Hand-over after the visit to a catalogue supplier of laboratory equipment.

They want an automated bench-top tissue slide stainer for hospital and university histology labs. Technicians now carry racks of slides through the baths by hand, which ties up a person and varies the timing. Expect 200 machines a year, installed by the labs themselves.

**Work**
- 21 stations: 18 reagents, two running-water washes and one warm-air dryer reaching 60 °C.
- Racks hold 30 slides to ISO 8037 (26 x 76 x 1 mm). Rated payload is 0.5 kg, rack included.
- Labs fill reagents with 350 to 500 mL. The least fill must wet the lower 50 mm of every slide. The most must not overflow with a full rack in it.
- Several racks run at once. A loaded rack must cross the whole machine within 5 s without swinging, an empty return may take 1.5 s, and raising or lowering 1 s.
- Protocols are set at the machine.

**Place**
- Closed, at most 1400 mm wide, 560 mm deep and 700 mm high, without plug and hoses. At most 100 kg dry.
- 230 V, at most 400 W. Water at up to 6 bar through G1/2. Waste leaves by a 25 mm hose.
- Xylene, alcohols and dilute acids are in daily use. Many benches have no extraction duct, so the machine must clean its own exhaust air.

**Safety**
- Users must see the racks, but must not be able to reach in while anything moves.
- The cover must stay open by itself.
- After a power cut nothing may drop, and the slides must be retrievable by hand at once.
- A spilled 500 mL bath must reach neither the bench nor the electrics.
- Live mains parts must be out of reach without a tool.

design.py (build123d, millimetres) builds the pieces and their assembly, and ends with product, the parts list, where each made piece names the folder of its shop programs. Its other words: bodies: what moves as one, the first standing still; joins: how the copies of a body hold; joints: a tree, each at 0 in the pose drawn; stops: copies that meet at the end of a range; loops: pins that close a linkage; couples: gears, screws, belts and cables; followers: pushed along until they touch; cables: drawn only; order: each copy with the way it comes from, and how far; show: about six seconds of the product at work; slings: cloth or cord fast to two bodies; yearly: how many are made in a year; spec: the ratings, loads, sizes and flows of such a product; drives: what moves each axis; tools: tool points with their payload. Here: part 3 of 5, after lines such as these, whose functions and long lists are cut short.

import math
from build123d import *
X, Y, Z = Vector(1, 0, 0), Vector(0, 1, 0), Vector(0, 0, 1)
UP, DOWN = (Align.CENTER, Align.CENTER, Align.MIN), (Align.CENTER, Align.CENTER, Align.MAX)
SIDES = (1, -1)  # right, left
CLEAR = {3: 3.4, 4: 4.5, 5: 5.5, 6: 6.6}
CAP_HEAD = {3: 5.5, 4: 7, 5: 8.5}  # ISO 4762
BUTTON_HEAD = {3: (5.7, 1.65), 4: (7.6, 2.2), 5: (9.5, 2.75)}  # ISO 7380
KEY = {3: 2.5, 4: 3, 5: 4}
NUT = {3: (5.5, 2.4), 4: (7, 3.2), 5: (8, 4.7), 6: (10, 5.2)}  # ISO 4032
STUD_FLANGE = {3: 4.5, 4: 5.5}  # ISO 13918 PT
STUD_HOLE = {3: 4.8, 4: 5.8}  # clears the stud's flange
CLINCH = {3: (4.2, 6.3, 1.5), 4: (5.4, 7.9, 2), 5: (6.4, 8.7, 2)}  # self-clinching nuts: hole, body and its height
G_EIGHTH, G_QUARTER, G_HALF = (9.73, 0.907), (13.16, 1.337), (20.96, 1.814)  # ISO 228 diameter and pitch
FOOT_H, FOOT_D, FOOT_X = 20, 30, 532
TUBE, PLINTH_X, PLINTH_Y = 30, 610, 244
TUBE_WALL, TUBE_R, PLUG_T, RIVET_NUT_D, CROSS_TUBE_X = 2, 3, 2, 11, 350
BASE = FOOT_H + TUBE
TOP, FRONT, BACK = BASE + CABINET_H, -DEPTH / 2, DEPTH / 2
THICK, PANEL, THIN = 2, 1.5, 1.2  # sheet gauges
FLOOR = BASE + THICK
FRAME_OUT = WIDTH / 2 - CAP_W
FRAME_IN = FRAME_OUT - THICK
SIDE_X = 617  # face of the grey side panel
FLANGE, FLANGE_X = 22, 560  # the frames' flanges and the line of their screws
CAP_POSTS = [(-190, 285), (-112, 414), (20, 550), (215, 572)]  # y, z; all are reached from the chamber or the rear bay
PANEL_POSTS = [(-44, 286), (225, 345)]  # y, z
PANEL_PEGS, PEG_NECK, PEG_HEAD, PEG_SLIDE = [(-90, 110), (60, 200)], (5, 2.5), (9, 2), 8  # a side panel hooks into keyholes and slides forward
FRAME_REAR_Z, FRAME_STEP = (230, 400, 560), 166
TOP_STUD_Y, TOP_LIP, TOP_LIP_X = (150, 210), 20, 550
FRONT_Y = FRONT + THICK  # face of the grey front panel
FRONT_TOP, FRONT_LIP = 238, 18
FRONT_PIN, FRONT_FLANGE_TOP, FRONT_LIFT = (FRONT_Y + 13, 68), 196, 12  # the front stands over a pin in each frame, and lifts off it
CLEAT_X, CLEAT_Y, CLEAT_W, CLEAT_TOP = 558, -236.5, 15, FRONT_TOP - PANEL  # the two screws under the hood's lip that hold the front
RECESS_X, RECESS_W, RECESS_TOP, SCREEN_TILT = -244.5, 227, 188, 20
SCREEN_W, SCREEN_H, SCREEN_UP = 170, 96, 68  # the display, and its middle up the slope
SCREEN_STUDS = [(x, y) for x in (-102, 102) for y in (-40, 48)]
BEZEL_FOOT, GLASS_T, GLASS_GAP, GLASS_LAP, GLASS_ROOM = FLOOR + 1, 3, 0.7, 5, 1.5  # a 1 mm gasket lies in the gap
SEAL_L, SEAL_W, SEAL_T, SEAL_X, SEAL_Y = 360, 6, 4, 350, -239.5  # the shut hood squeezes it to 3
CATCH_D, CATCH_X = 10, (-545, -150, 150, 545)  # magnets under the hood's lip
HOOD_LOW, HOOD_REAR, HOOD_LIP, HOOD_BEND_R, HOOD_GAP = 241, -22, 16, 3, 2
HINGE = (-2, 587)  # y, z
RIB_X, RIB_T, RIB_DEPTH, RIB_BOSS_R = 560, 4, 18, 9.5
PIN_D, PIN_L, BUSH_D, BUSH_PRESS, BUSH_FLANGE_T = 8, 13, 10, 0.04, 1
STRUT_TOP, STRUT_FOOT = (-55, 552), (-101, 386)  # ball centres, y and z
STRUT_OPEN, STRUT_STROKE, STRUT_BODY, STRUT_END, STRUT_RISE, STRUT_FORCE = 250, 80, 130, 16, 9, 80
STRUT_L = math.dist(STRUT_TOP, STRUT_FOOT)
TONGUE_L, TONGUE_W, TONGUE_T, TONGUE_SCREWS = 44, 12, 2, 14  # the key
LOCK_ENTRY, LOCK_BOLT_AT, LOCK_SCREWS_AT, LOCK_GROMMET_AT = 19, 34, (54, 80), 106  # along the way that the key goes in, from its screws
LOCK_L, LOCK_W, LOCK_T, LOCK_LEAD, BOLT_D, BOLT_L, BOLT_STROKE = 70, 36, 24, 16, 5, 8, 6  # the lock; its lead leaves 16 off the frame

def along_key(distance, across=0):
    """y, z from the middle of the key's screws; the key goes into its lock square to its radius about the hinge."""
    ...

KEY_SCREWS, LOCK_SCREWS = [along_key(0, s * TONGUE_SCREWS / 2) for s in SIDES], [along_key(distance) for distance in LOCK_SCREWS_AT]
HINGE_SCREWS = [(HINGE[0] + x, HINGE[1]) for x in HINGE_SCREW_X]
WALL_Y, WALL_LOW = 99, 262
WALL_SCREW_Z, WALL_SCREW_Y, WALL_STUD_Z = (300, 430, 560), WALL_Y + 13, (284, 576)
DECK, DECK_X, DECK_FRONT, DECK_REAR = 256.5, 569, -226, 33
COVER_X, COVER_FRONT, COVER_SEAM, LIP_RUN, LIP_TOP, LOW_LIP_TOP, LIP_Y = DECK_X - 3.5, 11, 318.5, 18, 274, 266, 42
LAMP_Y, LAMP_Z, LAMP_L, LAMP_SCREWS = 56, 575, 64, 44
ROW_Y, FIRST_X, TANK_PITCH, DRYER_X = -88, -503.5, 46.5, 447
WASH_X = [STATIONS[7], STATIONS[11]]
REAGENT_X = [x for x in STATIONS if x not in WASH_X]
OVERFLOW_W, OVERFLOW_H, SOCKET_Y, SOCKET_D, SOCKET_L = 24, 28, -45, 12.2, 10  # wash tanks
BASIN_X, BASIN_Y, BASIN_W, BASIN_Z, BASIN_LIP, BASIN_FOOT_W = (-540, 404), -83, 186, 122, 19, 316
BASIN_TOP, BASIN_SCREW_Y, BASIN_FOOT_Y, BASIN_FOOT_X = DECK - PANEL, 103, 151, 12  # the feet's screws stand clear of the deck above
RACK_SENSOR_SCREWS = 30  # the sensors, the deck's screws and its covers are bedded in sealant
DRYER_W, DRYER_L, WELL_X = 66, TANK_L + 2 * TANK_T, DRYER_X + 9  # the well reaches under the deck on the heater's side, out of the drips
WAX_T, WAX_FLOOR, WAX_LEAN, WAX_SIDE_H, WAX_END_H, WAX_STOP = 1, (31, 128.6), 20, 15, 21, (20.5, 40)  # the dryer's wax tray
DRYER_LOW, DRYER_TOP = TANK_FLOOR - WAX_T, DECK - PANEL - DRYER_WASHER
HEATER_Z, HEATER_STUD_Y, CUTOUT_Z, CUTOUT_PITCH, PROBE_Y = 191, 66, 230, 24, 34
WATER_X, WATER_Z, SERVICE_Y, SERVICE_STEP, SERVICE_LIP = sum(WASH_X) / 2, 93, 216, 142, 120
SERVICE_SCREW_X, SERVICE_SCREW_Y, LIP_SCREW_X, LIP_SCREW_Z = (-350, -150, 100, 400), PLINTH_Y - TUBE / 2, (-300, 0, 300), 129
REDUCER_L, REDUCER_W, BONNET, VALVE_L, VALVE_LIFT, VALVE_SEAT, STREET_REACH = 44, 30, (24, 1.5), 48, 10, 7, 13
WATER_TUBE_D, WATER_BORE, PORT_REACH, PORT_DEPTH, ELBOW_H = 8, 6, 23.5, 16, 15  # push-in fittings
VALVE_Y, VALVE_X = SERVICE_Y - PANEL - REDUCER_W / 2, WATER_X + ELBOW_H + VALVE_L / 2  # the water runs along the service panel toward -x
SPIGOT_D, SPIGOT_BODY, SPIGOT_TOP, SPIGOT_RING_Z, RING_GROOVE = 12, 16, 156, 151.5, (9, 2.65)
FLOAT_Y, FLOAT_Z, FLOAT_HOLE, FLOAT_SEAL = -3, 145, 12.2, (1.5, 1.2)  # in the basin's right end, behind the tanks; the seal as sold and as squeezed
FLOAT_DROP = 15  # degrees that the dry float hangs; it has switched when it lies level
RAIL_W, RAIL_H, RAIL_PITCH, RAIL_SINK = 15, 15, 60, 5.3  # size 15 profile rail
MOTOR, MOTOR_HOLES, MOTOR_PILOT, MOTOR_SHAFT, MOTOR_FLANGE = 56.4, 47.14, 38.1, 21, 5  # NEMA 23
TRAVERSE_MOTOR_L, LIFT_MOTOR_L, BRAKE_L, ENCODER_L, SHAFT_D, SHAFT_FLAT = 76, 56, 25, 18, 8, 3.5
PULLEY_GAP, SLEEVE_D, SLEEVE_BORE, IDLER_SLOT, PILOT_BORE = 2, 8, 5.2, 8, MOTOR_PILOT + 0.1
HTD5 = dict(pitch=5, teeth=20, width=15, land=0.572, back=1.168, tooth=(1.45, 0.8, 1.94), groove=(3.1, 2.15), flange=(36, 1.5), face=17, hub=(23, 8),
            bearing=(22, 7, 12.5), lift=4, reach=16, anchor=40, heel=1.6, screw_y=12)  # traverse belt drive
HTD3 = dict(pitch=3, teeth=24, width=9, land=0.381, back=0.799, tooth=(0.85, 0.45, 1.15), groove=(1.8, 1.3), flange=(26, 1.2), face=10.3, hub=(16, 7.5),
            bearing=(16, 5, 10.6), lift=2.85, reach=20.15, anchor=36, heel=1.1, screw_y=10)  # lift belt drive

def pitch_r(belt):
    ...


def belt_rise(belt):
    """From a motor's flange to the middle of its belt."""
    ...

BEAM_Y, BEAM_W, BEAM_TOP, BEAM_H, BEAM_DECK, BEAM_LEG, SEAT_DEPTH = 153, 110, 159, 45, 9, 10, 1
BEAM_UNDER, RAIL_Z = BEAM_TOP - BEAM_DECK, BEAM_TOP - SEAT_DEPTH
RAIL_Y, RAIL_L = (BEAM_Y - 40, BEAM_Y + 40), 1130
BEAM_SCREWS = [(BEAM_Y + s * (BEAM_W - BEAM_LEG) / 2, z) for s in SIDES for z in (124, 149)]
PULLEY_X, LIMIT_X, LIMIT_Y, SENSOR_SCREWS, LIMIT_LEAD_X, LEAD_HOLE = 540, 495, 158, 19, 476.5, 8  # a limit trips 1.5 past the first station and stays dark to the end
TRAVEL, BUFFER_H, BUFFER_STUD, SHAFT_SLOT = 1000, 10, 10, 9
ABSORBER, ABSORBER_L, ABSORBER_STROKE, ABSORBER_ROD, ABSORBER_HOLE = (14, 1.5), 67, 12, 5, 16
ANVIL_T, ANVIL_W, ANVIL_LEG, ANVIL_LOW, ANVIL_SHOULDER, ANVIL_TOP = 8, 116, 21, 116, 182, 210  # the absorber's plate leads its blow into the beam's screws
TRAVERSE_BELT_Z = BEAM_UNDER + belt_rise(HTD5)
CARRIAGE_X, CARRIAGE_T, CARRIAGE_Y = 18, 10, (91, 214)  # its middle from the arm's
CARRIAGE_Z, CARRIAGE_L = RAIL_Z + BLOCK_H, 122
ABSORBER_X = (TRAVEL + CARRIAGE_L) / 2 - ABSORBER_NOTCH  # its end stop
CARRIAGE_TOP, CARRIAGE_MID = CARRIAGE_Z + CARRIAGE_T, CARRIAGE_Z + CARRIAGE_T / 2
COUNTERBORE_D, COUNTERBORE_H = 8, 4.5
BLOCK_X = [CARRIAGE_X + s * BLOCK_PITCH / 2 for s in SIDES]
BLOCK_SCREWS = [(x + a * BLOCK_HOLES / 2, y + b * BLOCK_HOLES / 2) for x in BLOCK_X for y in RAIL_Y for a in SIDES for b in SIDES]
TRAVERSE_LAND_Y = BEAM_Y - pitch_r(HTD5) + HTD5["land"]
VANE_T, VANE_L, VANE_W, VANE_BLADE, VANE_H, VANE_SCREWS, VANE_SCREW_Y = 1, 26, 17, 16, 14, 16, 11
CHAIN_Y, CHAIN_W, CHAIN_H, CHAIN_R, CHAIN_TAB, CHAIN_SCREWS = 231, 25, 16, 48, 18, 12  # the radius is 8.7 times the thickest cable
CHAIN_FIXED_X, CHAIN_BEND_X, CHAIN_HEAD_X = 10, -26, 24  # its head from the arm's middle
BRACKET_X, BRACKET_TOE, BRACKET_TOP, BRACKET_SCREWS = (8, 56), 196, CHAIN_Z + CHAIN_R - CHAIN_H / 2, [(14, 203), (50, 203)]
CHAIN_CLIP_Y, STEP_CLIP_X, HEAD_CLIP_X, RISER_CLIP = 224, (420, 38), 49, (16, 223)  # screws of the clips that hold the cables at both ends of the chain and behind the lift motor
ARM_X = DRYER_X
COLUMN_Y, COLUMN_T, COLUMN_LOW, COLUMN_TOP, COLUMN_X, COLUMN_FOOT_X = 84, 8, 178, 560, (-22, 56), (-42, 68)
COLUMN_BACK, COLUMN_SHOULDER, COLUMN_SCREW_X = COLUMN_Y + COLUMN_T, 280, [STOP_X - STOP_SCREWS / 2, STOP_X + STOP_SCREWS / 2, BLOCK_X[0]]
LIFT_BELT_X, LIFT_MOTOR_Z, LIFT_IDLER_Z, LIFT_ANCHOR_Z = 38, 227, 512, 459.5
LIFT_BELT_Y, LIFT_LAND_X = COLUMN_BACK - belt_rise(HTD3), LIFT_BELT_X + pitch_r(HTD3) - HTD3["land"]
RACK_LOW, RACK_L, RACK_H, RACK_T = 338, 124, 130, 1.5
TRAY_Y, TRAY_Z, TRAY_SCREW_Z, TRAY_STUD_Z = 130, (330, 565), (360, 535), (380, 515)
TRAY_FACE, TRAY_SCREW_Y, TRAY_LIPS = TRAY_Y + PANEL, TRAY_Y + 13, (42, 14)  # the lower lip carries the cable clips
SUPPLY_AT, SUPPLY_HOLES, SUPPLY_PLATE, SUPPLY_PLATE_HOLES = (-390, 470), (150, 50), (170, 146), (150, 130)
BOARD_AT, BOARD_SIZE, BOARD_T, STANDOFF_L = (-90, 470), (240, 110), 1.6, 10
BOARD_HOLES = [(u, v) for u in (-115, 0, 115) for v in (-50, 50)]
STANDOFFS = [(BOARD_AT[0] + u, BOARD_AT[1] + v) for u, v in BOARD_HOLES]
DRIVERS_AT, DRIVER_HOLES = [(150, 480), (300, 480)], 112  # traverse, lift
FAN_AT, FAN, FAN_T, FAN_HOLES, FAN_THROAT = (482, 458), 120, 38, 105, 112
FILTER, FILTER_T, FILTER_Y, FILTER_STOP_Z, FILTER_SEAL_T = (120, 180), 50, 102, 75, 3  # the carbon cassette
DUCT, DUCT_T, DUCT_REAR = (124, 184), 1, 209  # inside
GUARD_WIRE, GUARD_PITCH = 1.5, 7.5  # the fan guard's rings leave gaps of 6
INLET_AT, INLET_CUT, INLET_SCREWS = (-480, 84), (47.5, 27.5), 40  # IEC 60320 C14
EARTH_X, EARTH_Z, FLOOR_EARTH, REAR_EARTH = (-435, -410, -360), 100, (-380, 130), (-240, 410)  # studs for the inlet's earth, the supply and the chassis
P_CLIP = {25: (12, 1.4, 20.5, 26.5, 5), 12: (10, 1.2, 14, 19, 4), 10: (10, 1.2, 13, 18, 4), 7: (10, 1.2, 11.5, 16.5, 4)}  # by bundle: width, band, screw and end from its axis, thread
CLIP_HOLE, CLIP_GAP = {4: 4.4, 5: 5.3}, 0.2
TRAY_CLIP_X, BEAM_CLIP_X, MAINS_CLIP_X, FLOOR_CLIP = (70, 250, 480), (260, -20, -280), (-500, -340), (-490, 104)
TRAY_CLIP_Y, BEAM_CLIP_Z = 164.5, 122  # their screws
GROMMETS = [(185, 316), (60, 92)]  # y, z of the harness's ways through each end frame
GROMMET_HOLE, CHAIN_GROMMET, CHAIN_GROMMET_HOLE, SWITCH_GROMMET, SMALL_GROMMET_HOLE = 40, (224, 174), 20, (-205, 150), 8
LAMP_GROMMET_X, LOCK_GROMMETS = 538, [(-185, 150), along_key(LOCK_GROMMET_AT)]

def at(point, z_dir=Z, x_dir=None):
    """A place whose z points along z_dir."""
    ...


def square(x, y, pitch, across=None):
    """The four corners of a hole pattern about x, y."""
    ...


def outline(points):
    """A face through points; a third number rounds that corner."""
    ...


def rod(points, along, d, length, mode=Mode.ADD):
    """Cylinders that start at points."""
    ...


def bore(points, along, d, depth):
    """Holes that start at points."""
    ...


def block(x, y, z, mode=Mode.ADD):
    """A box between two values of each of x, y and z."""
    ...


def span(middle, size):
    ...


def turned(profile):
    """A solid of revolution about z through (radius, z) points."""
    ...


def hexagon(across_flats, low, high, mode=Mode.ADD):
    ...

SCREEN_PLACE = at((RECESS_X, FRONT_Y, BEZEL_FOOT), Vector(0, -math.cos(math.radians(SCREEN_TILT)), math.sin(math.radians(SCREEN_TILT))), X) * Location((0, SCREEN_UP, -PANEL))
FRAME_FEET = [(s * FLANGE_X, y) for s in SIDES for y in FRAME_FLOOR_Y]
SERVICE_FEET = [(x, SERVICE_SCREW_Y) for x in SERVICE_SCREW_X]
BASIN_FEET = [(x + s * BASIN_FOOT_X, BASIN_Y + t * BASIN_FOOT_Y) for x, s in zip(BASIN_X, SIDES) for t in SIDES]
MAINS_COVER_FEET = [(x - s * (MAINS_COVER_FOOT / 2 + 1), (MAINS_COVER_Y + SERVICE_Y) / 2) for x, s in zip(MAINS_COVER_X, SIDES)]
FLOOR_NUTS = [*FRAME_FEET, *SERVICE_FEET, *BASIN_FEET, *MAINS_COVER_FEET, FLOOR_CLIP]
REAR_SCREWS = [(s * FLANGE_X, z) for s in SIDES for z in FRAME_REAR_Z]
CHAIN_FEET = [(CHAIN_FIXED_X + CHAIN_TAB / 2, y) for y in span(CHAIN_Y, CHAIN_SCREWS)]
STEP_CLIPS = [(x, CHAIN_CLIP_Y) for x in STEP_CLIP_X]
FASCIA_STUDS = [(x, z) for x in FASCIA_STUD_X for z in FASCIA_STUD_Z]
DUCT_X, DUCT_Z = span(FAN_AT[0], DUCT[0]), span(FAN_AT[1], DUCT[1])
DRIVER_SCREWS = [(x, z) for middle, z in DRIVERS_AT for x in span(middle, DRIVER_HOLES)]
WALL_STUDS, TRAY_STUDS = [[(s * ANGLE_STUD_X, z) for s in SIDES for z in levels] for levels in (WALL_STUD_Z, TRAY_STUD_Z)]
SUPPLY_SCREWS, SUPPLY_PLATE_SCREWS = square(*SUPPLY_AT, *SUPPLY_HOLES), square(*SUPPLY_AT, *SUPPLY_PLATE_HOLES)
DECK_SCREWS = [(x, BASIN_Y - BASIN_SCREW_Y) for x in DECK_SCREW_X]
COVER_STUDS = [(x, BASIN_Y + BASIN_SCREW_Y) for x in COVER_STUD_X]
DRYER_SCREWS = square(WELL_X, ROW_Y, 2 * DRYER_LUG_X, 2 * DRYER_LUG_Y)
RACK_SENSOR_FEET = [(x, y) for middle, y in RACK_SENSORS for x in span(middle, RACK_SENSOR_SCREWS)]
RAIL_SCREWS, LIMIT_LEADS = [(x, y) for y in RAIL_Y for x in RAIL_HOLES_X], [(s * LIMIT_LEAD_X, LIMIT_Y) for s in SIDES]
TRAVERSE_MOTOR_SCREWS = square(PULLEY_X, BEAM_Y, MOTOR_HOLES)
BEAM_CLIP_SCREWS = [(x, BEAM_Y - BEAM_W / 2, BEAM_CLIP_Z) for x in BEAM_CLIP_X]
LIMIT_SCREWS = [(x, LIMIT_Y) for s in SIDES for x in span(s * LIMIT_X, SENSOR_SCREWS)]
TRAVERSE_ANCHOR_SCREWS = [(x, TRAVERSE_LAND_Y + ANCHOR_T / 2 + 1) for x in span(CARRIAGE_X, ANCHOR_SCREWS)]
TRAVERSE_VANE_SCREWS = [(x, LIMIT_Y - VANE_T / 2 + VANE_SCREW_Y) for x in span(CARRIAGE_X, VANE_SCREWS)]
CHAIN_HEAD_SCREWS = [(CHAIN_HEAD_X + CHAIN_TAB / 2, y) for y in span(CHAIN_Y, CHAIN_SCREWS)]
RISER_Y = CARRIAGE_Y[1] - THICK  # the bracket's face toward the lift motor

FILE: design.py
def make_encoder():
    with BuildPart() as encoder:
        Cylinder(20, ENCODER_L, align=DOWN)
        chamfer(encoder.edges().sort_by(Axis.Z)[0], 1.5)
        block((-7, 7), (16, 26), (-13, -5))  # keyed socket
        bore([(0, 0, 0)], -Z, 31, ENCODER_L - 4)
    return encoder.part


def toothed_rim(belt):
    """A flanged pulley's rim, with the belt's middle at z = 0."""
    outer, (wide, deep), (flange_d, flange_t) = pitch_r(belt) - belt["land"], belt["groove"], belt["flange"]
    with BuildPart() as rim:
        with BuildSketch():
            Circle(outer)
            with PolarLocations(outer, belt["teeth"]):
                SlotOverall(2 * deep, wide, mode=Mode.SUBTRACT)
        extrude(amount=belt["face"] / 2, both=True)
        for s in SIDES:
            rod([(0, 0, s * belt["face"] / 2)], s * Z, flange_d, flange_t)
    return rim.part


def hub_middle(belt):
    return -belt["face"] / 2 - belt["flange"][1] - belt["hub"][1] / 2


def make_pulley(belt):
    hub_d, hub_l = belt["hub"]
    with BuildPart() as pulley:
        add(toothed_rim(belt))
        rod([(0, 0, hub_middle(belt) - hub_l / 2)], Z, hub_d, hub_l)
        Hole(SHAFT_D / 2)
        for way in (X, Y):
            bore([(0, 0, hub_middle(belt))], way, 4, hub_d)
    return pulley.part


def make_idler(belt):
    outer, wide, _ = belt["bearing"]
    with BuildPart() as idler:
        add(toothed_rim(belt))
        Hole(outer / 2 - 0.7)
        bore([(0, 0, -wide)], Z, outer - 0.012, 30)
    return idler.part


def make_inner_ring(belt):
    _, wide, shoulder = belt["bearing"]
    return turned([(SLEEVE_D / 2, 0), (shoulder / 2, 0), (shoulder / 2, wide), (SLEEVE_D / 2, wide)])


def make_outer_ring(belt):
    outer, wide, shoulder = belt["bearing"]
    inner = shoulder / 2 + 0.1
    return turned([(inner, 0), (outer / 2 - 0.3, 0), (outer / 2, 0.3), (outer / 2, wide - 0.3), (outer / 2 - 0.3, wide), (inner, wide)])


def make_belt(belt, centres):
    """Round two like pulleys at x = 0 and x = centres; its ends butt in the anchor."""
    r, (root, tip, deep), land = pitch_r(belt), belt["tooth"], -belt["land"]
    half_loop = centres + math.pi * r

    def point(s, h):
        far, s = divmod(s % (2 * half_loop), half_loop)
        x, y = (s, r + h) if s < centres else (centres + (r + h) * math.sin((s - centres) / r), (r + h) * math.cos((s - centres) / r))
        return (centres - x, -y) if far else (x, y)

    tooth = ((-root, land), (-tip, land - deep), (tip, land - deep), (root, land))
    inside = [point(k * belt["pitch"] + u, h) for k in range(round(2 * half_loop / belt["pitch"])) for u, h in tooth]
    with BuildSketch() as back, Locations((centres / 2, 0)):
        SlotCenterToCenter(centres, 2 * (r + belt["back"]))
    with BuildPart() as loop:
        extrude(Face(back.wire(), [Wire.make_polygon(inside)]).moved(Location((0, 0, -belt["width"] / 2))), amount=belt["width"], dir=Z)
    return loop.part


def make_light_barrier():
    with BuildPart() as sensor:
        Box(26, 13, 4, align=UP)
        Box(7, 13, 22, align=UP)
        block((-4, 4), (-2.5, 2.5), (11, 22), Mode.SUBTRACT)
        bore([(x, 0, 0) for x in span(0, SENSOR_SCREWS)], Z, 3.2, 4)
    return sensor.part


def make_buffer(d):
    return turned([(0, -BUFFER_STUD), (2, -BUFFER_STUD), (2, 0), (d / 2, 0), (d / 2, BUFFER_H, 1), (0, BUFFER_H)])


def make_shock_absorber():  # its end stop is z = 0, and its rod leaves toward -z
    with BuildPart() as absorber:
        Cylinder(ABSORBER[0] / 2, ABSORBER_L, align=UP)
        chamfer(absorber.edges(), 1)
        bore([(0, 0, 0)], Z, ABSORBER_ROD + 0.05, 10)
        bore([(0, 0, 10)], Z, 9, ABSORBER_STROKE + 9)
    return absorber.part


def make_absorber_rod():
    with BuildPart() as plunger:
        rod([(0, 0, -ABSORBER_STROKE)], Z, ABSORBER_ROD, ABSORBER_STROKE + 10)
        rod([(0, 0, 10)], Z, 8.95, 8)  # piston
    return plunger.part


def make_drag_chain():
    """From its fixed end on the service panel round to the carriage; z = 0 is the middle of the bend."""
    ends, link, wall = ((CHAIN_FIXED_X, -CHAIN_R), (ARM_X + CHAIN_HEAD_X, CHAIN_R)), 20, 1.5
    with BuildPart() as chain:
        for high, wide, mode in ((CHAIN_H, CHAIN_W, Mode.ADD), (CHAIN_H - 2 * wall, CHAIN_W - 2 * wall, Mode.SUBTRACT)):
            with BuildSketch(Plane.XZ):
                with Locations((CHAIN_BEND_X, 0)):
                    Circle(CHAIN_R + high / 2)
                    Circle(CHAIN_R - high / 2, mode=Mode.SUBTRACT)
                    Rectangle(3 * CHAIN_R, 3 * CHAIN_R, align=(Align.MIN, Align.CENTER), mode=Mode.SUBTRACT)
                for x, z in ends:
                    with Locations((CHAIN_BEND_X, z)):
                        Rectangle(x - CHAIN_BEND_X, high, align=(Align.MIN, Align.CENTER))
            extrude(amount=wide / 2, both=True, mode=mode)
        for x, z in ends:
            with Locations(*[(x - link * (k + 0.75), 0, z) for k in range(int((x - CHAIN_BEND_X) / link))]):
                Box(link / 2, CHAIN_W - 2 * wall, CHAIN_H, mode=Mode.SUBTRACT)  # between the links' cross bars
            block((x, x + CHAIN_TAB), span(0, CHAIN_W), (z - CHAIN_H / 2, z - CHAIN_H / 2 + wall))
            bore([(x + CHAIN_TAB / 2, y, z) for y in span(0, CHAIN_SCREWS)], -Z, 3.2, CHAIN_H / 2)
    return chain.part


# ---- Bought: hood fittings and feet
def ball_socket(x, way, d):
    with BuildPart() as socket:
        rod([(x, 0, -2.4)], Z, d, 9)
        fillet(socket.faces().sort_by(Axis.Z)[-1].edges(), 1.5)
        rod([(x + way * 4.5, 0, 0)], way * X, d - 5, STRUT_END - 4.5)
        with Locations((x, 0, 0)):
            Sphere(4.05, mode=Mode.SUBTRACT)
            Cylinder(3.3, 8, align=DOWN, mode=Mode.SUBTRACT)
    return socket.part


def make_gas_spring_tube():  # its ball's centre is the origin, the rod leaves toward +x
    with BuildPart() as tube:
        rod([(STRUT_END, 0, 0)], X, 15, STRUT_BODY)
        fillet(tube.edges().filter_by(GeomType.CIRCLE), 1.5)
        bore([(STRUT_END + 8, 0, 0)], X, 12, STRUT_STROKE + 6)
        bore([(STRUT_END + 8, 0, 0)], X, 6.1, STRUT_BODY)
        add(ball_socket(0, 1, 19))
    return tube.part


def make_gas_spring_rod():
    piston = STRUT_END + 8 + STRUT_STROKE - (STRUT_OPEN - STRUT_L)
    with BuildPart() as strut:
        rod([(piston, 0, 0)], X, 11.9, 6)
        rod([(piston, 0, 0)], X, 6, STRUT_L - STRUT_END - piston)
        add(ball_socket(STRUT_L, -1, 13))
    return strut.part


def make_ball_stud(thread):
    with BuildPart() as stud:
        hexagon(8, 0, 3)
        rod([(0, 0, 0)], Z, 4.4, STRUT_RISE)
        rod([(0, 0, 0)], -Z, 6, thread)
        with Locations((0, 0, STRUT_RISE)):
            Sphere(4)
    return stud.part


def make_ring(inner, outer, length):
    return turned([(inner / 2, 0), (outer / 2, 0), (outer / 2, length), (inner / 2, length)])


def make_hinge_bush():
    return turned([(PIN_D / 2, -BUSH_FLANGE_T), (7.5, -BUSH_FLANGE_T), (7.5, 0), ((BUSH_D + BUSH_PRESS) / 2, 0), ((BUSH_D + BUSH_PRESS) / 2, RIB_T), (PIN_D / 2, RIB_T)])


def make_bar(x, y, z):
    with BuildPart() as bar:
        Box(x, y, z, align=UP)
    return bar.part


def make_foot():
    return turned([(0, 20), (4, 20), (4, -1.5), (8.2, -1.5), (8.2, 0), (FOOT_D / 2, 0), (FOOT_D / 2 - 1.5, -FOOT_H, 2), (0, -FOOT_H)])


def make_rivet_nut():
    return turned([(4.5, -1.5), (8, -1.5), (8, 0), (RIVET_NUT_D / 2, 0), (RIVET_NUT_D / 2, 16.5), (4, 16.5), (4, 8.5), (4.5, 8.5)])


def make_tube_plug():
    inside = TUBE - 2 * TUBE_WALL
    with BuildPart() as plug:
        with BuildSketch():
            RectangleRounded(TUBE, TUBE, TUBE_R)
        extrude(amount=PLUG_T)
        with BuildSketch():
            RectangleRounded(inside, inside, TUBE_R - TUBE_WALL)
            Rectangle(inside - 4, inside - 4, mode=Mode.SUBTRACT)
        extrude(amount=-12)
    return plug.part


def make_grommet(hole, inner, panel):
    r, lip = hole / 2, 2 if hole > 20 else 1.5
    return turned([(inner / 2, -lip), (r + lip, -lip, 0.7), (r + lip, 0), (r, 0), (r, panel), (r + lip, panel), (r + lip, panel + lip, 0.7), (inner / 2, panel + lip)])


# ---- Bought: water
def make_inlet_nipple():  # G1/2 outside, G1/4 through the panel
    with BuildPart() as nipple:
        hexagon(24, 0, 7)
        rod([(0, 0, 7)], Z, G_HALF[0], 13)
        rod([(0, 0, 0)], -Z, G_QUARTER[0], 11)
        Hole(4)
    return nipple.part


def make_street_elbow():  # its socket looks toward +y, its spigot toward -x
    with BuildPart() as elbow:
        block((-STREET_REACH, 10), (-10, REDUCER_W / 2), (-10, 10))
        rod([(-STREET_REACH, 0, 0)], -X, G_QUARTER[0], 9)
        bore([(0, REDUCER_W / 2, 0)], -Y, G_QUARTER[0], 11)
        bore([(0, -WATER_BORE / 2, 0)], Y, WATER_BORE, REDUCER_W)
        bore([(0, 0, 0)], -X, WATER_BORE, STREET_REACH + 9)
    return elbow.part


def make_pressure_reducer():  # the flow runs toward -x; bonnet and knob pass the service panel
    with BuildPart() as reducer:
        Box(REDUCER_L, REDUCER_W, REDUCER_W)
        chamfer(reducer.edges().filter_by(Axis.X), 1.5)
        rod([(0, REDUCER_W / 2, 0)], Y, BONNET[0], 12)
        rod([(0, REDUCER_W / 2 + 12, 0)], Y, 21, 20)  # knob
        for s in SIDES:
            bore([(s * REDUCER_L / 2, 0, 0)], -s * X, G_QUARTER[0], 11)
        bore([(-REDUCER_L / 2, 0, 0)], X, WATER_BORE, REDUCER_L)
    return reducer.part


def make_inlet_valve():  # the flow runs toward -y
    with BuildPart() as valve:
        Box(26, VALVE_L, 28)
        block((-14, 14), (-15, 15), (14, 50))  # coil
        block((-24, -14), (-8, 8), (30, 46))  # keyed plug
        rod([(0, VALVE_L / 2, 0)], Y, G_QUARTER[0], 9)
        bore([(0, -VALVE_L / 2, 0)], Y, G_QUARTER[0], 9)
        bore([(0, -VALVE_L / 2, 0)], Y, WATER_BORE, VALVE_L + 9)
        bore([(0, 0, -VALVE_SEAT)], Z, 9, 42)
    return valve.part


def make_valve_plunger():
    with BuildPart() as plunger:
        rod([(0, 0, -VALVE_SEAT)], Z, 8.96, 42 - VALVE_LIFT)
    return plunger.part


def push_in_ports(ways):
    for way in ways:
        rod([way * 5], way, 15, PORT_REACH - 7.5)
        rod([way * 5], way, 13, PORT_REACH - 5)
    Box(7, 7, 7, mode=Mode.SUBTRACT)
    for way in ways:
        bore([way * PORT_REACH], -way, WATER_TUBE_D, PORT_DEPTH)
        bore([way * 3], way, WATER_BORE, PORT_REACH)


def make_push_in_tee():
    with BuildPart() as tee:
        Box(16, 16, 16)
        push_in_ports([X, -X, Y])
    return tee.part


def make_push_in_elbow(size):
    with BuildPart() as elbow:
        Box(16, 16, 16)
        hexagon(round(size[0] + 3), 8, ELBOW_H)
        rod([(0, 0, ELBOW_H)], Z, size[0], 6)
        push_in_ports([X])
        bore([(0, 0, 3)], Z, WATER_BORE, ELBOW_H + 3)
    return elbow.part


def make_o_ring():
    with BuildPart() as ring:
        Torus(RING_GROOVE[0] / 2 + 1, 1)
    return ring.part


def make_float_switch():  # its hinged float hangs toward +y
    hinge, hanging = Vector(0, 0, -15), -Z.rotate(Axis.X, FLOAT_DROP)
    with BuildPart() as switch:
        rod([(0, 0, 0)], -Z, 18, 3)
        rod([(0, 0, -3)], -Z, 8, 15)
        rod([hinge], hanging, 16, 45)
        rod([(0, 0, 0)], Z, 12, 14)
    return switch.part


# ---- Bought: electrics
def make_fan(size, deep, holes, hole_d):
    hub = size * 0.22
    with BuildPart() as fan:
        with BuildSketch():
            RectangleRounded(size, size, size / 20)
            Circle(size / 2 - 1.5, mode=Mode.SUBTRACT)
            with Locations(*square(0, 0, holes)):
                Circle(hole_d / 2, mode=Mode.SUBTRACT)
        extrude(amount=deep)
        Cylinder(hub, deep - 2, align=UP)
        with PolarLocations(size / 4, 4):
            Box(size / 2 - 1, 2.5, 2.5, align=UP)
        for k in range(7):
            with Locations(Rotation(0, 0, k * 360 / 7) * Location((size * 0.31, 0, deep * 0.55), (40, 0, 0))):
                Box(size * 0.26, deep * 0.7, 1)
    return fan.part


def make_fan_guard():  # keeps fingers off the fan when the carbon cassette is out
    with BuildPart() as guard:
        with BuildSketch():
            for k in range(7, 0, -1):
                Circle(k * GUARD_PITCH + GUARD_WIRE / 2)
                Circle(k * GUARD_PITCH - GUARD_WIRE / 2, mode=Mode.SUBTRACT)
            for angle in (45, 135):
                Rectangle(FAN_HOLES * math.sqrt(2), GUARD_WIRE, rotation=angle)
            with Locations(*square(0, 0, FAN_HOLES)):
                Circle(5.5)
                Circle(3, mode=Mode.SUBTRACT)
        extrude(amount=GUARD_WIRE)
    return guard.part


def make_carbon_filter():  # granules between two grilles
    with BuildPart() as cassette:
        Box(*FILTER, FILTER_T, align=UP)
        chamfer(cassette.edges().group_by(Axis.Z)[-1], 1.5)
        with Locations((0, 0, 1), (0, 0, FILTER_T - 1)), GridLocations(1, 12, 1, 14):
            Box(FILTER[0] - 16, 9, 2, mode=Mode.SUBTRACT)
        Box(64, 44, 16, align=UP, mode=Mode.SUBTRACT)
        Box(8, 44, 4, align=UP)  # the bar by which it is pulled out
    return cassette.part


def make_filter_seal():  # the duct squeezes it to 2, so that it seals the cassette and holds it
    with BuildPart() as seal:
        Box(*[side + 2 * FILTER_SEAL_T for side in FILTER], 20, align=UP)
        Box(*FILTER, 20, align=UP, mode=Mode.SUBTRACT)
    return seal.part


def make_heater():  # a finned PTC element in a duct; its mouth is at z = 0
    with BuildPart() as heater:
        Box(40, 116, 34, align=DOWN)
        Box(20, 2 * HEATER_STUD_Y + 14, 2, align=DOWN)
        Box(36, 112, 32, align=DOWN, mode=Mode.SUBTRACT)
        with Locations((0, 0, -14)), GridLocations(1, 7, 1, 15):
            Box(36, 1.5, 16)
        block((20, 27), (30, 46), (-24, -12))  # keyed plug
        bore([(0, 0, -34)], Z, 37, 2)
        bore([(0, s * HEATER_STUD_Y, 0) for s in SIDES], -Z, STUD_HOLE[4], 2)
    return heater.part


def make_thermal_cutout():
    with BuildPart() as cutout:
        with BuildSketch():
            SlotOverall(CUTOUT_PITCH + 9, 10)
            Circle(8.5)
            with Locations(*[(x, 0) for x in span(0, CUTOUT_PITCH)]):
                Circle(STUD_HOLE[3] / 2, mode=Mode.SUBTRACT)
        extrude(amount=1.2)
        Cylinder(7.5, 11, align=UP)
        with Locations((0, 4, 11), (0, -4, 11)):
            Box(6.3, 0.8, 9, align=UP)
    return cutout.part


def ring_lug(d):
    with BuildPart() as lug:
        Cylinder(d + 1.5, 1.2, align=UP)
        block((-2, 2), (-9, 0), (0, 1.2))
        block((-2.5, 2.5), (-20, -8), (0, 4.5))
        Hole(STUD_HOLE[d] / 2)
    return lug.part


def make_probe():  # a thermistor in a ring lug
    return ring_lug(3)


def make_earth_lug():
    return ring_lug(4)


def make_rack_sensor():
    with BuildPart() as sensor:
        Box(RACK_SENSOR_SCREWS + 8, 14, 3, align=UP)
        Box(18, 14, 30, align=UP)
        bore([(x, 0, 0) for x in span(0, RACK_SENSOR_SCREWS)], Z, 3.2, 3)
        bore([(0, 7, 24)], -Y, 8, 1)
    return sensor.part


def make_hood_switch():
    return turned([(0, -7.5), (4, -7.5), (4, 0), (5.5, 0), (5.5, 3), (3.5, 3), (3.5, 20), (0, 20)])


TONGUE_Z = FRAME_IN - RIB_X  # from the frame to the key
BOLT_Z = TONGUE_Z + TONGUE_T + 1.5  # the tip of the drawn bolt


def make_guard_lock():  # it lies on the frame at z = 0, and the key goes in along x
    with BuildPart() as lock:
        block((LOCK_ENTRY, LOCK_ENTRY + LOCK_L), span(0, LOCK_W), (0, LOCK_T))
        fillet(lock.edges().filter_by(Axis.Z), 3)
        block((LOCK_ENTRY, TONGUE_L + 2), span(0, TONGUE_W + 8), span(TONGUE_Z + TONGUE_T / 2, TONGUE_T + 2), Mode.SUBTRACT)
        bore([(LOCK_BOLT_AT, 0, BOLT_Z - BOLT_STROKE)], Z, BOLT_D + 0.05, BOLT_L + BOLT_STROKE)
        bore([(x, 0, 0) for x in LOCK_SCREWS_AT], Z, 4, 9)
    return lock.part


def make_lock_bolt():
    with BuildPart() as bolt:
        rod([(LOCK_BOLT_AT, 0, BOLT_Z)], Z, BOLT_D, BOLT_L)
    return bolt.part


def make_lock_key():
    with BuildPart() as key:
        with BuildSketch(Plane.XY.offset(TONGUE_Z)):
            SlotCenterToCenter(TONGUE_SCREWS, TONGUE_W, rotation=90)
            add(outline([(0, -TONGUE_W / 2), (TONGUE_L, -TONGUE_W / 2, 4), (TONGUE_L, TONGUE_W / 2, 4), (0, TONGUE_W / 2)]))
            with Locations(*[(0, y) for y in span(0, TONGUE_SCREWS)]):
                Circle(CLEAR[4] / 2, mode=Mode.SUBTRACT)
            with Locations((LOCK_BOLT_AT, 0)):
                Circle(BOLT_D / 2 + 1, mode=Mode.SUBTRACT)
        extrude(amount=TONGUE_T)
    return key.part


def make_lamp():
    with BuildPart() as lamp:
        Box(LAMP_L, 18, 12, align=UP)
        chamfer(lamp.edges().filter_by(Axis.X).group_by(Axis.Z)[-1], 4)
        bore([(x, 0, 0) for x in span(0, LAMP_SCREWS)], Z, 3, 8)
    return lamp.part


def make_panel_pc():  # behind the bezel, which is at z = 0
    with BuildPart() as pc:
        block((-108, 108), (-56, 60), (-2, 0))
        block((-94, 94), (-56, 60), (-7, -2))
        block((-80, 80), (-38, 46), (-28, -7))
        block((-90, -80), (-10, 14), (-24, -12))  # keyed socket
        block(*[span(0, side + 2 * (GLASS_LAP + GLASS_ROOM)) for side in (SCREEN_W, SCREEN_H)], (-GLASS_T - GLASS_GAP, 0), Mode.SUBTRACT)
        bore([(x, y, 0) for x, y in SCREEN_STUDS], -Z, STUD_HOLE[3], 2)
    return pc.part


def make_screen_gasket():
    with BuildPart() as gasket:
        Box(SCREEN_W + 2 * GLASS_LAP, SCREEN_H + 2 * GLASS_LAP, 1, align=UP)
        Box(SCREEN_W + 1, SCREEN_H + 1, 1, align=UP, mode=Mode.SUBTRACT)
    return gasket.part


def make_supply():
    with BuildPart() as supply:
        Box(215, 115, 30, align=UP)
        block((90.5, 107.5), (-46, 46), (16, 30), Mode.SUBTRACT)
        with Locations((99, 0, 16)), GridLocations(1, 9.5, 1, 10):
            Box(15, 1.5, 9, align=UP)  # barriers between the nine terminals
        block((90.5, 107.5), (-46, 46), (25, 26.5))  # their cover
        bore([(-55, 0, 30)], -Z, 58, 3)
        with Locations((30, 0, 30)), GridLocations(8, 1, 11, 1):
            Box(3, 80, 2, align=DOWN, mode=Mode.SUBTRACT)
        bore([(x, y, 0) for x, y in square(0, 0, *SUPPLY_HOLES)], Z, 4, 5)
    return supply.part


def make_driver():
    with BuildPart() as driver:
        Box(DRIVER_HOLES + 8, 75, 3, align=UP)
        Box(100, 75, 34, align=UP)
        with Locations((0, 5, 34)), GridLocations(1, 8, 1, 7):
            Box(100, 4, 5, align=DOWN, mode=Mode.SUBTRACT)
        with Locations((0, -42, 12)), GridLocations(24, 1, 4, 1):
            Box(21, 9, 12, align=UP)  # keyed plugs: motor, encoder, signals, power
        bore([(x, 0, 0) for x in span(0, DRIVER_HOLES)], Z, CLEAR[3], 3)
    return driver.part


def make_mains_inlet():
    with BuildPart() as inlet:
        Box(51.5, 31, 3, align=UP)
        with BuildSketch():
            SlotOverall(INLET_SCREWS + 10, 12, rotation=90)
        extrude(amount=3)
        with BuildSketch():
            RectangleRounded(INLET_CUT[0] - 0.4, INLET_CUT[1] - 0.4, 2)
        extrude(amount=-24)
        block((-22, -6), (-12, 12), (-14, 3), Mode.SUBTRACT)
        with Locations((-16, -7, -14), (-16, 7, -14), (-12, 0, -14)):
            Box(4, 2, 14, align=UP)
        block((8, 20), (-10, 10), (3, 6))  # rocker
        block((-3, 4), (-11, 11), (3, 4))  # fuse drawer
        with Locations((-12, 0, -24)), GridLocations(1, 9, 1, 3):
            Box(4.8, 0.8, 8, align=DOWN)
        bore([(0, y, 0) for y in span(0, INLET_SCREWS)], Z, CLEAR[3], 3)
    return inlet.part


# ---- Bought: fasteners
def make_cap_screw(d, length):
    with BuildPart() as screw:
        add(turned([(0, -length), (d * 0.38, -length), (d / 2, d * 0.12 - length), (d / 2, 0), (CAP_HEAD[d] / 2, 0), (CAP_HEAD[d] / 2, d * 0.9), (CAP_HEAD[d] * 0.45, d), (0, d)]))
        hexagon(KEY[d], d * 0.45, d, Mode.SUBTRACT)
    return screw.part


def make_button_screw(d, length):
    wide, high = BUTTON_HEAD[d]
    with BuildPart() as screw:
        add(turned([(0, -length), (d * 0.38, -length), (d / 2, d * 0.12 - length), (d / 2, 0), (wide / 2, 0), (wide / 2, high * 0.15), (wide * 0.42, high * 0.55), (wide * 0.24, high), (0, high)]))
        hexagon(KEY[d] * 0.8, high * 0.35, high, Mode.SUBTRACT)
    return screw.part


def make_tapping_screw(d, length):
    wide, high = 1.9 * d, 0.83 * d
    with BuildPart() as screw:
        add(turned([(0, -length), (d * 0.1, -length), (d / 2, d * 0.8 - length), (d / 2, 0), (wide / 2, 0), (wide / 2, high * 0.55), (wide * 0.33, high), (0, high)]))
        with Locations((0, 0, high)):
            Box(d, d / 5, high / 2, align=DOWN, mode=Mode.SUBTRACT)
            Box(d / 5, d, high / 2, align=DOWN, mode=Mode.SUBTRACT)
    return screw.part


def make_set_screw():
    with BuildPart() as screw:
        add(turned([(0, -4), (1.3, -4), (2, -3.3), (2, 0), (0, 0)]))
        hexagon(2, -2, 0, Mode.SUBTRACT)
    return screw.part


def make_nut(d, across_flats, high):
    with BuildPart() as nut:
        hexagon(across_flats, 0, high)
        Hole(d / 2)
    return nut.part


def make_lock_nut():  # ISO 7040 M6
    with BuildPart() as nut:
        hexagon(NUT[6][0], 0, NUT[6][1])
        Cylinder(4.5, 7, align=UP)
        Hole(3)
    return nut.part


def make_flange_nut(d):  # DIN 6923
    with BuildPart() as nut:
        hexagon(NUT[d][0], 0, d + 0.6)
        Cylinder(d + 1, 0.9, align=UP)
        Hole(d / 2)
    return nut.part


def make_weld_stud(d, length):
    return turned([(0, 0), (STUD_FLANGE[d] / 2, 0), (STUD_FLANGE[d] / 2, 1), (d / 2, 1), (d / 2, length), (0, length)])


def make_clinch_stud():  # its head lies flush in the sheet
    return turned([(0, 0), (2, 0), (2, 9.5), (1.5, 10), (0, 10)])


def make_clinch_nut(d):
    hole, body, high = CLINCH[d]
    return turned([(d / 2, -0.9), (hole / 2, -0.9), (hole / 2, 0), (body / 2, 0), (body / 2, high), (d / 2, high)])


def make_insert():
    return turned([(2, -8), (2.5, -8), (2.5, 0), (2, 0)])


def make_magnet(d):
    with BuildPart() as magnet:
        Cylinder(d / 2, 3, align=UP)
    return magnet.part


def make_p_clip(d):  # the bundle runs along y over the origin, and the screw stands toward +x
    wide, t, reach, end, screw = P_CLIP[d]
    r, bend, middle, leg = (d + t) / 2, 1 + t / 2, d / 2 + t, 1.5 * t + CLIP_GAP
    fall = math.degrees(math.asin((middle - leg - bend) / (r + bend)))
    knee = (r + bend) * math.cos(math.radians(fall))
    with BuildPart() as clip:
        with BuildLine(Plane.XZ) as path:
            Line((end, t / 2), (0, t / 2))
            CenterArc((0, middle), r, -90, -270 - fall)
            CenterArc((knee, leg + bend), bend, 180 - fall, 90 + fall)
            Line((knee, leg), (end, leg))
        with BuildSketch(Plane((end, 0, t / 2), x_dir=Y, z_dir=-X)):
            Rectangle(wide, t)
        sweep(path=path.line)
        bore([(reach, 0, 0)], Z, CLIP_HOLE[screw], 3 * t)
        fillet(clip.edges().filter_by(Axis.Z).group_by(Axis.X)[-1], 0.4 * wide)
    return clip.part


# ---- Sets: copies of a small part that are fitted together, each with its z against the way it goes in
PLACES, SETS, SEATS = {}, {}, {}


def fit(label, piece, *places):
    for place in places:
        PLACES.setdefault(piece, []).append(place)
        name = f"{piece}-{len(PLACES[piece])}"
        SETS.setdefault(label, []).append(name)
        SEATS[name] = Plane(place)


def placed(piece, part):
    return [place * part for place in PLACES[piece]]


def copies(*labels):
    """The names of the copies in sets; a name that is no set stands for itself."""
    return [name for label in labels for name in SETS.get(label, [label])]


def on_z(z, way, points, x=0):
    return [at((x + u, v, z), way) for u, v in points]


def on_y(y, way, points, x=0):
    return [at((x + u, y, v), way) for u, v in points]


def on_x(x, way, points, sides=SIDES):
    """Places at (y, z) points at both ends of the cabinet; way is 1 for outward."""
    return [at((s * x, y, z), s * way * X, Y) for s in sides for y, z in points]


def in_place(place, z, way, points):
    return [place * at((x, y, z), way) for x, y in points]


ARM = Location((ARM_X, 0, 0))
RACK = Location((ARM_X, ROW_Y, RACK_LOW))
HALF_TURNS = [Rotation(0, 0, 0), Rotation(0, 0, 180)]
TRAVERSE_MOTOR = at((PULLEY_X, BEAM_Y, BEAM_UNDER), Z, -X)
TRAVERSE_PULLEY = TRAVERSE_MOTOR * Location((0, 0, belt_rise(HTD5)))
TRAVERSE_AXLE = Location((-PULLEY_X, BEAM_Y, BEAM_TOP))
TRAVERSE_ANCHOR = at((ARM_X + CARRIAGE_X, TRAVERSE_LAND_Y, TRAVERSE_BELT_Z), -Y, X)
LIFT_MOTOR = at((ARM_X + LIFT_BELT_X, COLUMN_BACK, LIFT_MOTOR_Z), -Y, Z)
LIFT_PULLEY = LIFT_MOTOR * Location((0, 0, belt_rise(HTD3)))
LIFT_AXLE = at((ARM_X + LIFT_BELT_X, COLUMN_Y, LIFT_IDLER_Z), -Y, Z)
LIFT_ANCHOR = at((ARM_X + LIFT_LAND_X, LIFT_BELT_Y, LIFT_ANCHOR_Z), X, Z)
BOARD_PLACE = at((BOARD_AT[0], TRAY_Y + STANDOFF_L, BOARD_AT[1]), Y, -X)
STRUT_X, STRUT_WAY = RIB_X - STRUT_RISE, (Vector(0, *STRUT_FOOT) - Vector(0, *STRUT_TOP)).normalized()
FEED_Y, TUBE_STOP = ROW_Y + SOCKET_Y, PORT_REACH - PORT_DEPTH
FEED_L, BRANCH_L = VALVE_Y - FEED_Y - 2 * TUBE_STOP, WASH_X[1] - WATER_X - 2 * TUBE_STOP
VALVE = at((VALVE_X, VALVE_Y, WATER_Z), -Y, -Z)

FLOAT = at((BASIN_X[1] - FLOAT_SEAL[1], FLOAT_Y, FLOAT_Z), X, -Y)
DRYER_FACE = WELL_X + DRYER_W / 2
HEATER = at((DRYER_FACE, ROW_Y, HEATER_Z), -X, -Z)
HEATER_STUDS = [(ROW_Y + s * HEATER_STUD_Y, HEATER_Z) for s in SIDES]
DRYER_STUDS = [(y, CUTOUT_Z) for y in span(ROW_Y, CUTOUT_PITCH)] + [(ROW_Y + PROBE_Y, CUTOUT_Z)]
CASSETTE = at((FAN_AT[0], FILTER_Y, FAN_AT[1]), Y, X)
FRONT_SCREWS = [(s * CLEAT_X, CLEAT_Y) for s in SIDES]
FOOT_PLACES = [(x, y) for x, y in square(0, 0, 2 * FOOT_X, 2 * PLINTH_Y - TUBE)]
LAMP_HOLES = [(y, LAMP_Z) for y in span(LAMP_Y, LAMP_SCREWS)]
WALL_HOLES, TRAY_HOLES = [(WALL_SCREW_Y, z) for z in WALL_SCREW_Z], [(TRAY_SCREW_Y, z) for z in TRAY_SCREW_Z]
INLET_HOLES = [(INLET_AT[0], z) for z in span(INLET_AT[1], INLET_SCREWS)]
TOP_STUDS = [(s * FLANGE_X, y) for s in SIDES for y in TOP_STUD_Y]
LOCK = at((FRAME_IN, *along_key(0)), -X, Vector(0, *along_key(1)) - Vector(0, *along_key(0)))
OVER_Y = [Rotation(0, 0, 0), Rotation(0, 180, 0)]  # as on the right, and turned over for the left

# Plinth, frames and panels
fit("tube plugs", "Tube plug", *[at((s * (PLINTH_X - TUBE / 2), t * (PLINTH_Y - PLUG_T), FOOT_H + TUBE / 2), t * Y, X) for s in SIDES for t in SIDES])
fit("rivet nuts", "Rivet nut", *on_z(FOOT_H, Z, FOOT_PLACES))
fit("feet", "Foot", *on_z(FOOT_H, Z, FOOT_PLACES))
fit("floor nuts", "Clinch nut M4", *on_z(BASE, -Z, FLOOR_NUTS))
fit("service screws", "Button screw M4x8", *on_z(FLOOR + PANEL, Z, SERVICE_FEET))
fit("tray nuts", "Clinch nut M4", *on_y(TRAY_Y, -Y, SUPPLY_PLATE_SCREWS), *on_z(TRAY_Z[0] + PANEL, Z, [(x, TRAY_CLIP_Y) for x in MAINS_CLIP_X]))
fit("tray nuts", "Clinch nut M3", *on_y(TRAY_Y, -Y, DRIVER_SCREWS))
fit("tray nuts", "Clinch nut M5", *on_z(TRAY_Z[0] + PANEL, Z, [(x, TRAY_CLIP_Y) for x in TRAY_CLIP_X]))
fit("service nuts", "Clinch nut M3", *on_y(SERVICE_Y - PANEL, -Y, INLET_HOLES), *on_z(SERVICE_STEP - PANEL, -Z, CHAIN_FEET), *on_y(BACK - THIN - PANEL, -Y, [(x, LIP_SCREW_Z) for x in LIP_SCREW_X]))
fit("service nuts", "Clinch nut M4", *on_z(SERVICE_STEP - PANEL, -Z, STEP_CLIPS))
fit("cleat nuts", "Clinch nut M4", *on_z(CLEAT_TOP - THICK, -Z, FRONT_SCREWS))
fit("front screws", "Button screw M4x8", *on_z(FRONT_TOP, Z, FRONT_SCREWS))
fit("wall screws", "Button screw M4x8", *on_x(FRAME_OUT, 1, WALL_HOLES))
fit("wall studs", "Weld stud M4x10", *on_y(WALL_Y + THIN, Y, WALL_STUDS))
fit("wall stud nuts", "Flange nut", *on_y(WALL_Y + THIN + PANEL, Y, WALL_STUDS))
fit("tray screws", "Button screw M4x8", *on_x(FRAME_OUT, 1, TRAY_HOLES))
fit("tray stud nuts", "Flange nut", *on_y(TRAY_Y, -Y, TRAY_STUDS))
fit("rear screws", "Button screw M4x8", *on_y(BACK, Y, REAR_SCREWS))
fit("rear screws", "Button screw M3x6", *on_y(BACK, Y, [(x, LIP_SCREW_Z) for x in LIP_SCREW_X]))
for side, s in (("right", 1), ("left", -1)):
    fit(f"{side} frame nuts", "Clinch nut M4", *on_y(BACK - THIN - THICK, -Y, [(s * FLANGE_X, z) for z in FRAME_REAR_Z]))
    fit(f"{side} frame screws", "Button screw M4x8", *on_z(FLOOR + THICK, Z, [(x, y) for x, y in FRAME_FEET if s * x > 0]))
    fit(f"{side} beam screws", "Cap screw M5x20", *on_x(FRAME_OUT + ANVIL_T, 1, BEAM_SCREWS, [s]))
    fit(f"{side} wall angle nuts", "Clinch nut M4", *on_x(FRAME_IN - PANEL, -1, WALL_HOLES, [s]))
    fit(f"{side} tray angle nuts", "Clinch nut M4", *on_x(FRAME_IN - PANEL, -1, TRAY_HOLES, [s]))
    fit(f"{side} tray angle studs", "Clinch stud", *on_y(TRAY_FACE + PANEL, -Y, [(x, z) for x, z in TRAY_STUDS if s * x > 0]))
    fit(f"{side} cap posts", "Cap post", *on_x(FRAME_OUT, 1, CAP_POSTS, [s]))
    fit(f"{side} inserts", "Insert", *on_x(FRAME_OUT, -1, CAP_POSTS, [s]))
    fit(f"{side} panel posts", "Panel post", *on_x(FRAME_OUT, 1, PANEL_POSTS, [s]))
    fit(f"{side} panel pegs", "Panel peg", *on_x(SIDE_X - PANEL, -1, PANEL_PEGS, [s]))
    fit(f"{side} front pin", "Weld pin 4x10", *on_x(FRAME_IN, -1, [FRONT_PIN], [s]))
    fit(f"{side} cap screws", "Button screw M4x10", *on_x(FRAME_IN, -1, CAP_POSTS, [s]))
    fit(f"{side} panel screws", "Button screw M4x10", *on_x(FRAME_IN, -1, PANEL_POSTS, [s]))
    fit(f"{side} fascia studs", "Weld stud M4x10", *on_y(FRONT_Y, Y, [(x, z) for x, z in FASCIA_STUDS if s * (x - RECESS_X) > 0]))
fit("fascia nuts", "Flange nut", *on_y(FRONT_Y + PANEL, Y, FASCIA_STUDS))
fit("screen studs", "Weld stud M3x8", *in_place(SCREEN_PLACE, 0, -Z, SCREEN_STUDS))
fit("screen nuts", "Flange nut M3", *in_place(SCREEN_PLACE, -2, -Z, SCREEN_STUDS))
fit("top studs", "Weld stud M4x10", *on_z(TOP - PANEL, -Z, TOP_STUDS))
fit("top nuts", "Flange nut", *on_z(TOP - PANEL - THICK, -Z, TOP_STUDS))
fit("harness grommets", "Harness grommet", *on_x(FRAME_IN, 1, GROMMETS))
fit("chain grommet", "Chain grommet", *on_x(FRAME_IN, 1, [CHAIN_GROMMET], [1]))
fit("switch grommet", "Switch grommet", *on_x(FRAME_IN, 1, [SWITCH_GROMMET, *LOCK_GROMMETS], [1]))
fit("lamp grommets", "Lamp grommet", *on_y(WALL_Y, Y, [(s * LAMP_GROMMET_X, LAMP_Z) for s in SIDES]))

# Hood
fit("hinge bushes", "Hinge bush", *on_x(RIB_X + RIB_T, -1, [HINGE]))
fit("hinge blocks", "Hinge block", *[at((s * FRAME_IN, *HINGE), -s * X, Y) for s in SIDES])
fit("hinge screws", "Button screw M5x8", *on_x(FRAME_OUT, 1, HINGE_SCREWS))
fit("catches", "Catch magnet", *on_z(HOOD_LOW, -Z, [(x, SEAL_Y) for x in CATCH_X]))
fit("top studs of struts", "Short ball stud", *on_x(RIB_X, -1, [STRUT_TOP]))
fit("foot studs of struts", "Long ball stud", *on_x(RIB_X, -1, [STRUT_FOOT]))
fit("strut spacers", "Strut spacer", *on_x(RIB_X, 1, [STRUT_FOOT]))
fit("strut top nuts", "Thin nut M6", *on_x(RIB_X + RIB_T, 1, [STRUT_TOP]))
fit("strut foot nuts", "Lock nut M6", *on_x(FRAME_OUT, 1, [STRUT_FOOT]))
fit("key screws", "Button screw M4x12", *on_x(RIB_X + RIB_T, 1, KEY_SCREWS, [1]))
fit("key nuts", "Flange nut", *on_x(RIB_X - TONGUE_T, -1, KEY_SCREWS, [1]))
fit("lock screws", "Button screw M4x8", *on_x(FRAME_OUT, 1, LOCK_SCREWS, [1]))

# Water, deck and dryer
fit("basin screws", "Button screw M4x8", *on_z(FLOOR + THIN, Z, BASIN_FEET))
fit("deck screws", "Button screw M4x10", *on_z(DECK, Z, DECK_SCREWS + DRYER_SCREWS))
fit("dryer washers", "Dryer washer", *on_z(DRYER_TOP, Z, DRYER_SCREWS))
fit("deck nuts", "Flange nut", *on_z(BASIN_TOP - THIN, -Z, DECK_SCREWS))
fit("lug nuts", "Flange nut", *on_z(DRYER_TOP - THIN, -Z, DRYER_SCREWS))
fit("long cover studs", "Weld stud M4x10", *on_z(DECK, -Z, [p for p in COVER_STUDS if p[0] < COVER_SEAM]))
fit("short cover studs", "Weld stud M4x10", *on_z(DECK, -Z, [p for p in COVER_STUDS if p[0] > COVER_SEAM]))
fit("cover nuts", "Flange nut", *[at((x, y, BASIN_TOP - THIN * (x < BASIN_X[1])), -Z) for x, y in COVER_STUDS])
fit("wax tray stops", "Weld pin 3x6", *on_z(DRYER_LOW, Z, [(WAX_STOP[0], ROW_Y + s * WAX_STOP[1]) for s in SIDES], DRYER_X))
fit("heater studs", "Weld stud M4x10", *on_x(DRYER_FACE, 1, HEATER_STUDS, [1]))
fit("heater nuts", "Flange nut", *on_x(DRYER_FACE + 2, 1, HEATER_STUDS, [1]))
fit("dryer studs", "Weld stud M3x8", *on_x(DRYER_FACE, 1, DRYER_STUDS, [1]))
fit("dryer nuts", "Flange nut M3", *on_x(DRYER_FACE + 1.2, 1, DRYER_STUDS, [1]))
fit("sensor nuts", "Clinch nut M3", *on_z(BASIN_TOP, -Z, RACK_SENSOR_FEET))
fit("rack sensor screws", "Button screw M3x8", *on_z(DECK + 3, Z, RACK_SENSOR_FEET))
fit("reagent tanks", "Reagent tank", *on_z(DECK, Z, [(x, ROW_Y) for x in REAGENT_X]))
fit("wash tanks", "Wash tank", *on_z(DECK, Z, [(x, ROW_Y) for x in WASH_X]))

# Electrics
fit("inlet screws", "Button screw M3x8", *on_y(SERVICE_Y + 3, Y, INLET_HOLES))
fit("mains cover screws", "Button screw M4x8", *on_z(FLOOR + THIN, Z, MAINS_COVER_FEET))
for panel, places in (("service", [at((x, SERVICE_Y - PANEL, EARTH_Z), -Y, X) for x in EARTH_X]), ("floor", [at((*FLOOR_EARTH, FLOOR), Z, Y)]), ("rear", [at((REAR_EARTH[0], BACK - THIN, REAR_EARTH[1]), -Y, X)])):
    fit(f"{panel} earth studs", "Weld stud M4x10", *places)
    fit(f"{panel} earth lugs", "Earth lug", *places)
    fit(f"{panel} earth nuts", "Flange nut", *[place * Location((0, 0, 1.2)) for place in places])
for label, d, places, long in (("tray", 25, [at((x, TRAY_CLIP_Y, TRAY_Z[0]), -Z, -Y) for x in TRAY_CLIP_X], 8), ("tray", 7, [at((x, TRAY_CLIP_Y, TRAY_Z[0]), -Z, -Y) for x in MAINS_CLIP_X], 8),
                               ("beam", 12, [at(p, -Y, Z) for p in BEAM_CLIP_SCREWS], 10), ("floor", 7, [at((*FLOOR_CLIP, FLOOR), Z, X)], 8),
                               ("step", 10, [at((x, y, SERVICE_STEP), Z, -Y) for x, y in STEP_CLIPS], 8), ("head", 10, [ARM * at((HEAD_CLIP_X, CHAIN_CLIP_Y, BRACKET_TOP), Z, -Y)], 8),
                               ("riser", 10, [ARM * at((RISER_CLIP[0], RISER_Y, RISER_CLIP[1]), -Y, Z)], 8)):
    _, band, reach, _, screw = P_CLIP[d]
    fit(f"{label} clips", f"Cable clip {d}", *[place * Location((-reach, 0, 0)) for place in places])
    fit(f"{label} clip screws", f"Button screw M{screw}x{long}", *[place * Location((0, 0, 2 * band + CLIP_GAP)) for place in places])
fit("supply screws", "Button screw M4x6", *on_y(TRAY_FACE, -Y, SUPPLY_SCREWS))
fit("supply plate screws", "Button screw M4x8", *on_y(TRAY_FACE + PANEL, Y, SUPPLY_PLATE_SCREWS))
fit("standoffs", "Standoff", *on_y(TRAY_Y, Y, STANDOFFS))
fit("board screws", "Button screw M3x6", *in_place(BOARD_PLACE, BOARD_T, Z, BOARD_HOLES))
fit("driver screws", "Button screw M3x8", *on_y(TRAY_FACE + 3, Y, DRIVER_SCREWS))
fit("lamps", "Lamp", *on_x(FRAME_IN, -1, [(LAMP_Y, LAMP_Z)]))
fit("lamp screws", "Button screw M3x8", *on_x(FRAME_OUT, 1, LAMP_HOLES))
fit("fan screws", "Fan screw", *on_y(DUCT_REAR - DUCT_T - GUARD_WIRE, -Y, square(*FAN_AT, FAN_HOLES)))  # these hold the guard too
fit("filter stops", "Weld pin 4x10", *[at((x, FILTER_Y + FILTER_T + 2, z), s * X) for x, s in zip(DUCT_X, SIDES) for z in span(FAN_AT[1], 2 * FILTER_STOP_Z)])
fit("chain screws", "Button screw M3x6", *on_z(SERVICE_STEP + 1.5, Z, CHAIN_FEET))

# Traverse. On the beam, the carriage and the arm every screw, set screw and nut goes in with medium thread locker.
fit("rail screws", "Cap screw M4x16", *on_z(RAIL_Z + RAIL_H - RAIL_SINK, Z, RAIL_SCREWS))
fit("traverse motor screws", "Cap screw M5x12", *on_z(BEAM_UNDER - MOTOR_FLANGE, -Z, TRAVERSE_MOTOR_SCREWS))
fit("limit switches", "Light barrier", *on_z(BEAM_TOP, Z, [(s * LIMIT_X, LIMIT_Y) for s in SIDES]))
fit("limit screws", "Cap screw M3x10", *on_z(BEAM_TOP + 4, Z, LIMIT_SCREWS))
for piece in ("Shock absorber", "Absorber rod"):
    fit(f"{piece.lower()}s", piece, *on_x(ABSORBER_X, 1, [(BEAM_Y, CARRIAGE_MID)]))
fit("absorber nuts", "Absorber nut", *on_x(FRAME_OUT + ANVIL_T, 1, [(BEAM_Y, CARRIAGE_MID)]))
fit("traverse blocks", "Rail block", *on_z(RAIL_Z, Z, [(x, y) for x in BLOCK_X for y in RAIL_Y], ARM_X))
fit("carriage screws", "Cap screw M4x10", *on_z(CARRIAGE_TOP - COUNTERBORE_H, Z, BLOCK_SCREWS, ARM_X))
fit("carriage screws", "Cap screw M4x12", *on_z(CARRIAGE_TOP - COUNTERBORE_H, Z, TRAVERSE_ANCHOR_SCREWS, ARM_X))
fit("traverse vane screws", "Button screw M3x6", *on_z(CARRIAGE_Z - VANE_T, -Z, TRAVERSE_VANE_SCREWS, ARM_X))
fit("bracket screws", "Cap screw M4x10", *on_z(CARRIAGE_TOP + THICK, Z, BRACKET_SCREWS, ARM_X))
fit("bracket nuts", "Clinch nut M3", *on_z(BRACKET_TOP - THICK, -Z, CHAIN_HEAD_SCREWS, ARM_X))
fit("bracket nuts", "Clinch nut M4", *on_z(BRACKET_TOP - THICK, -Z, [(HEAD_CLIP_X, CHAIN_CLIP_Y)], ARM_X), *on_y(RISER_Y + THICK, Y, [RISER_CLIP], ARM_X))
fit("chain head screws", "Button screw M3x6", *on_z(BRACKET_TOP + 1.5, Z, CHAIN_HEAD_SCREWS, ARM_X))
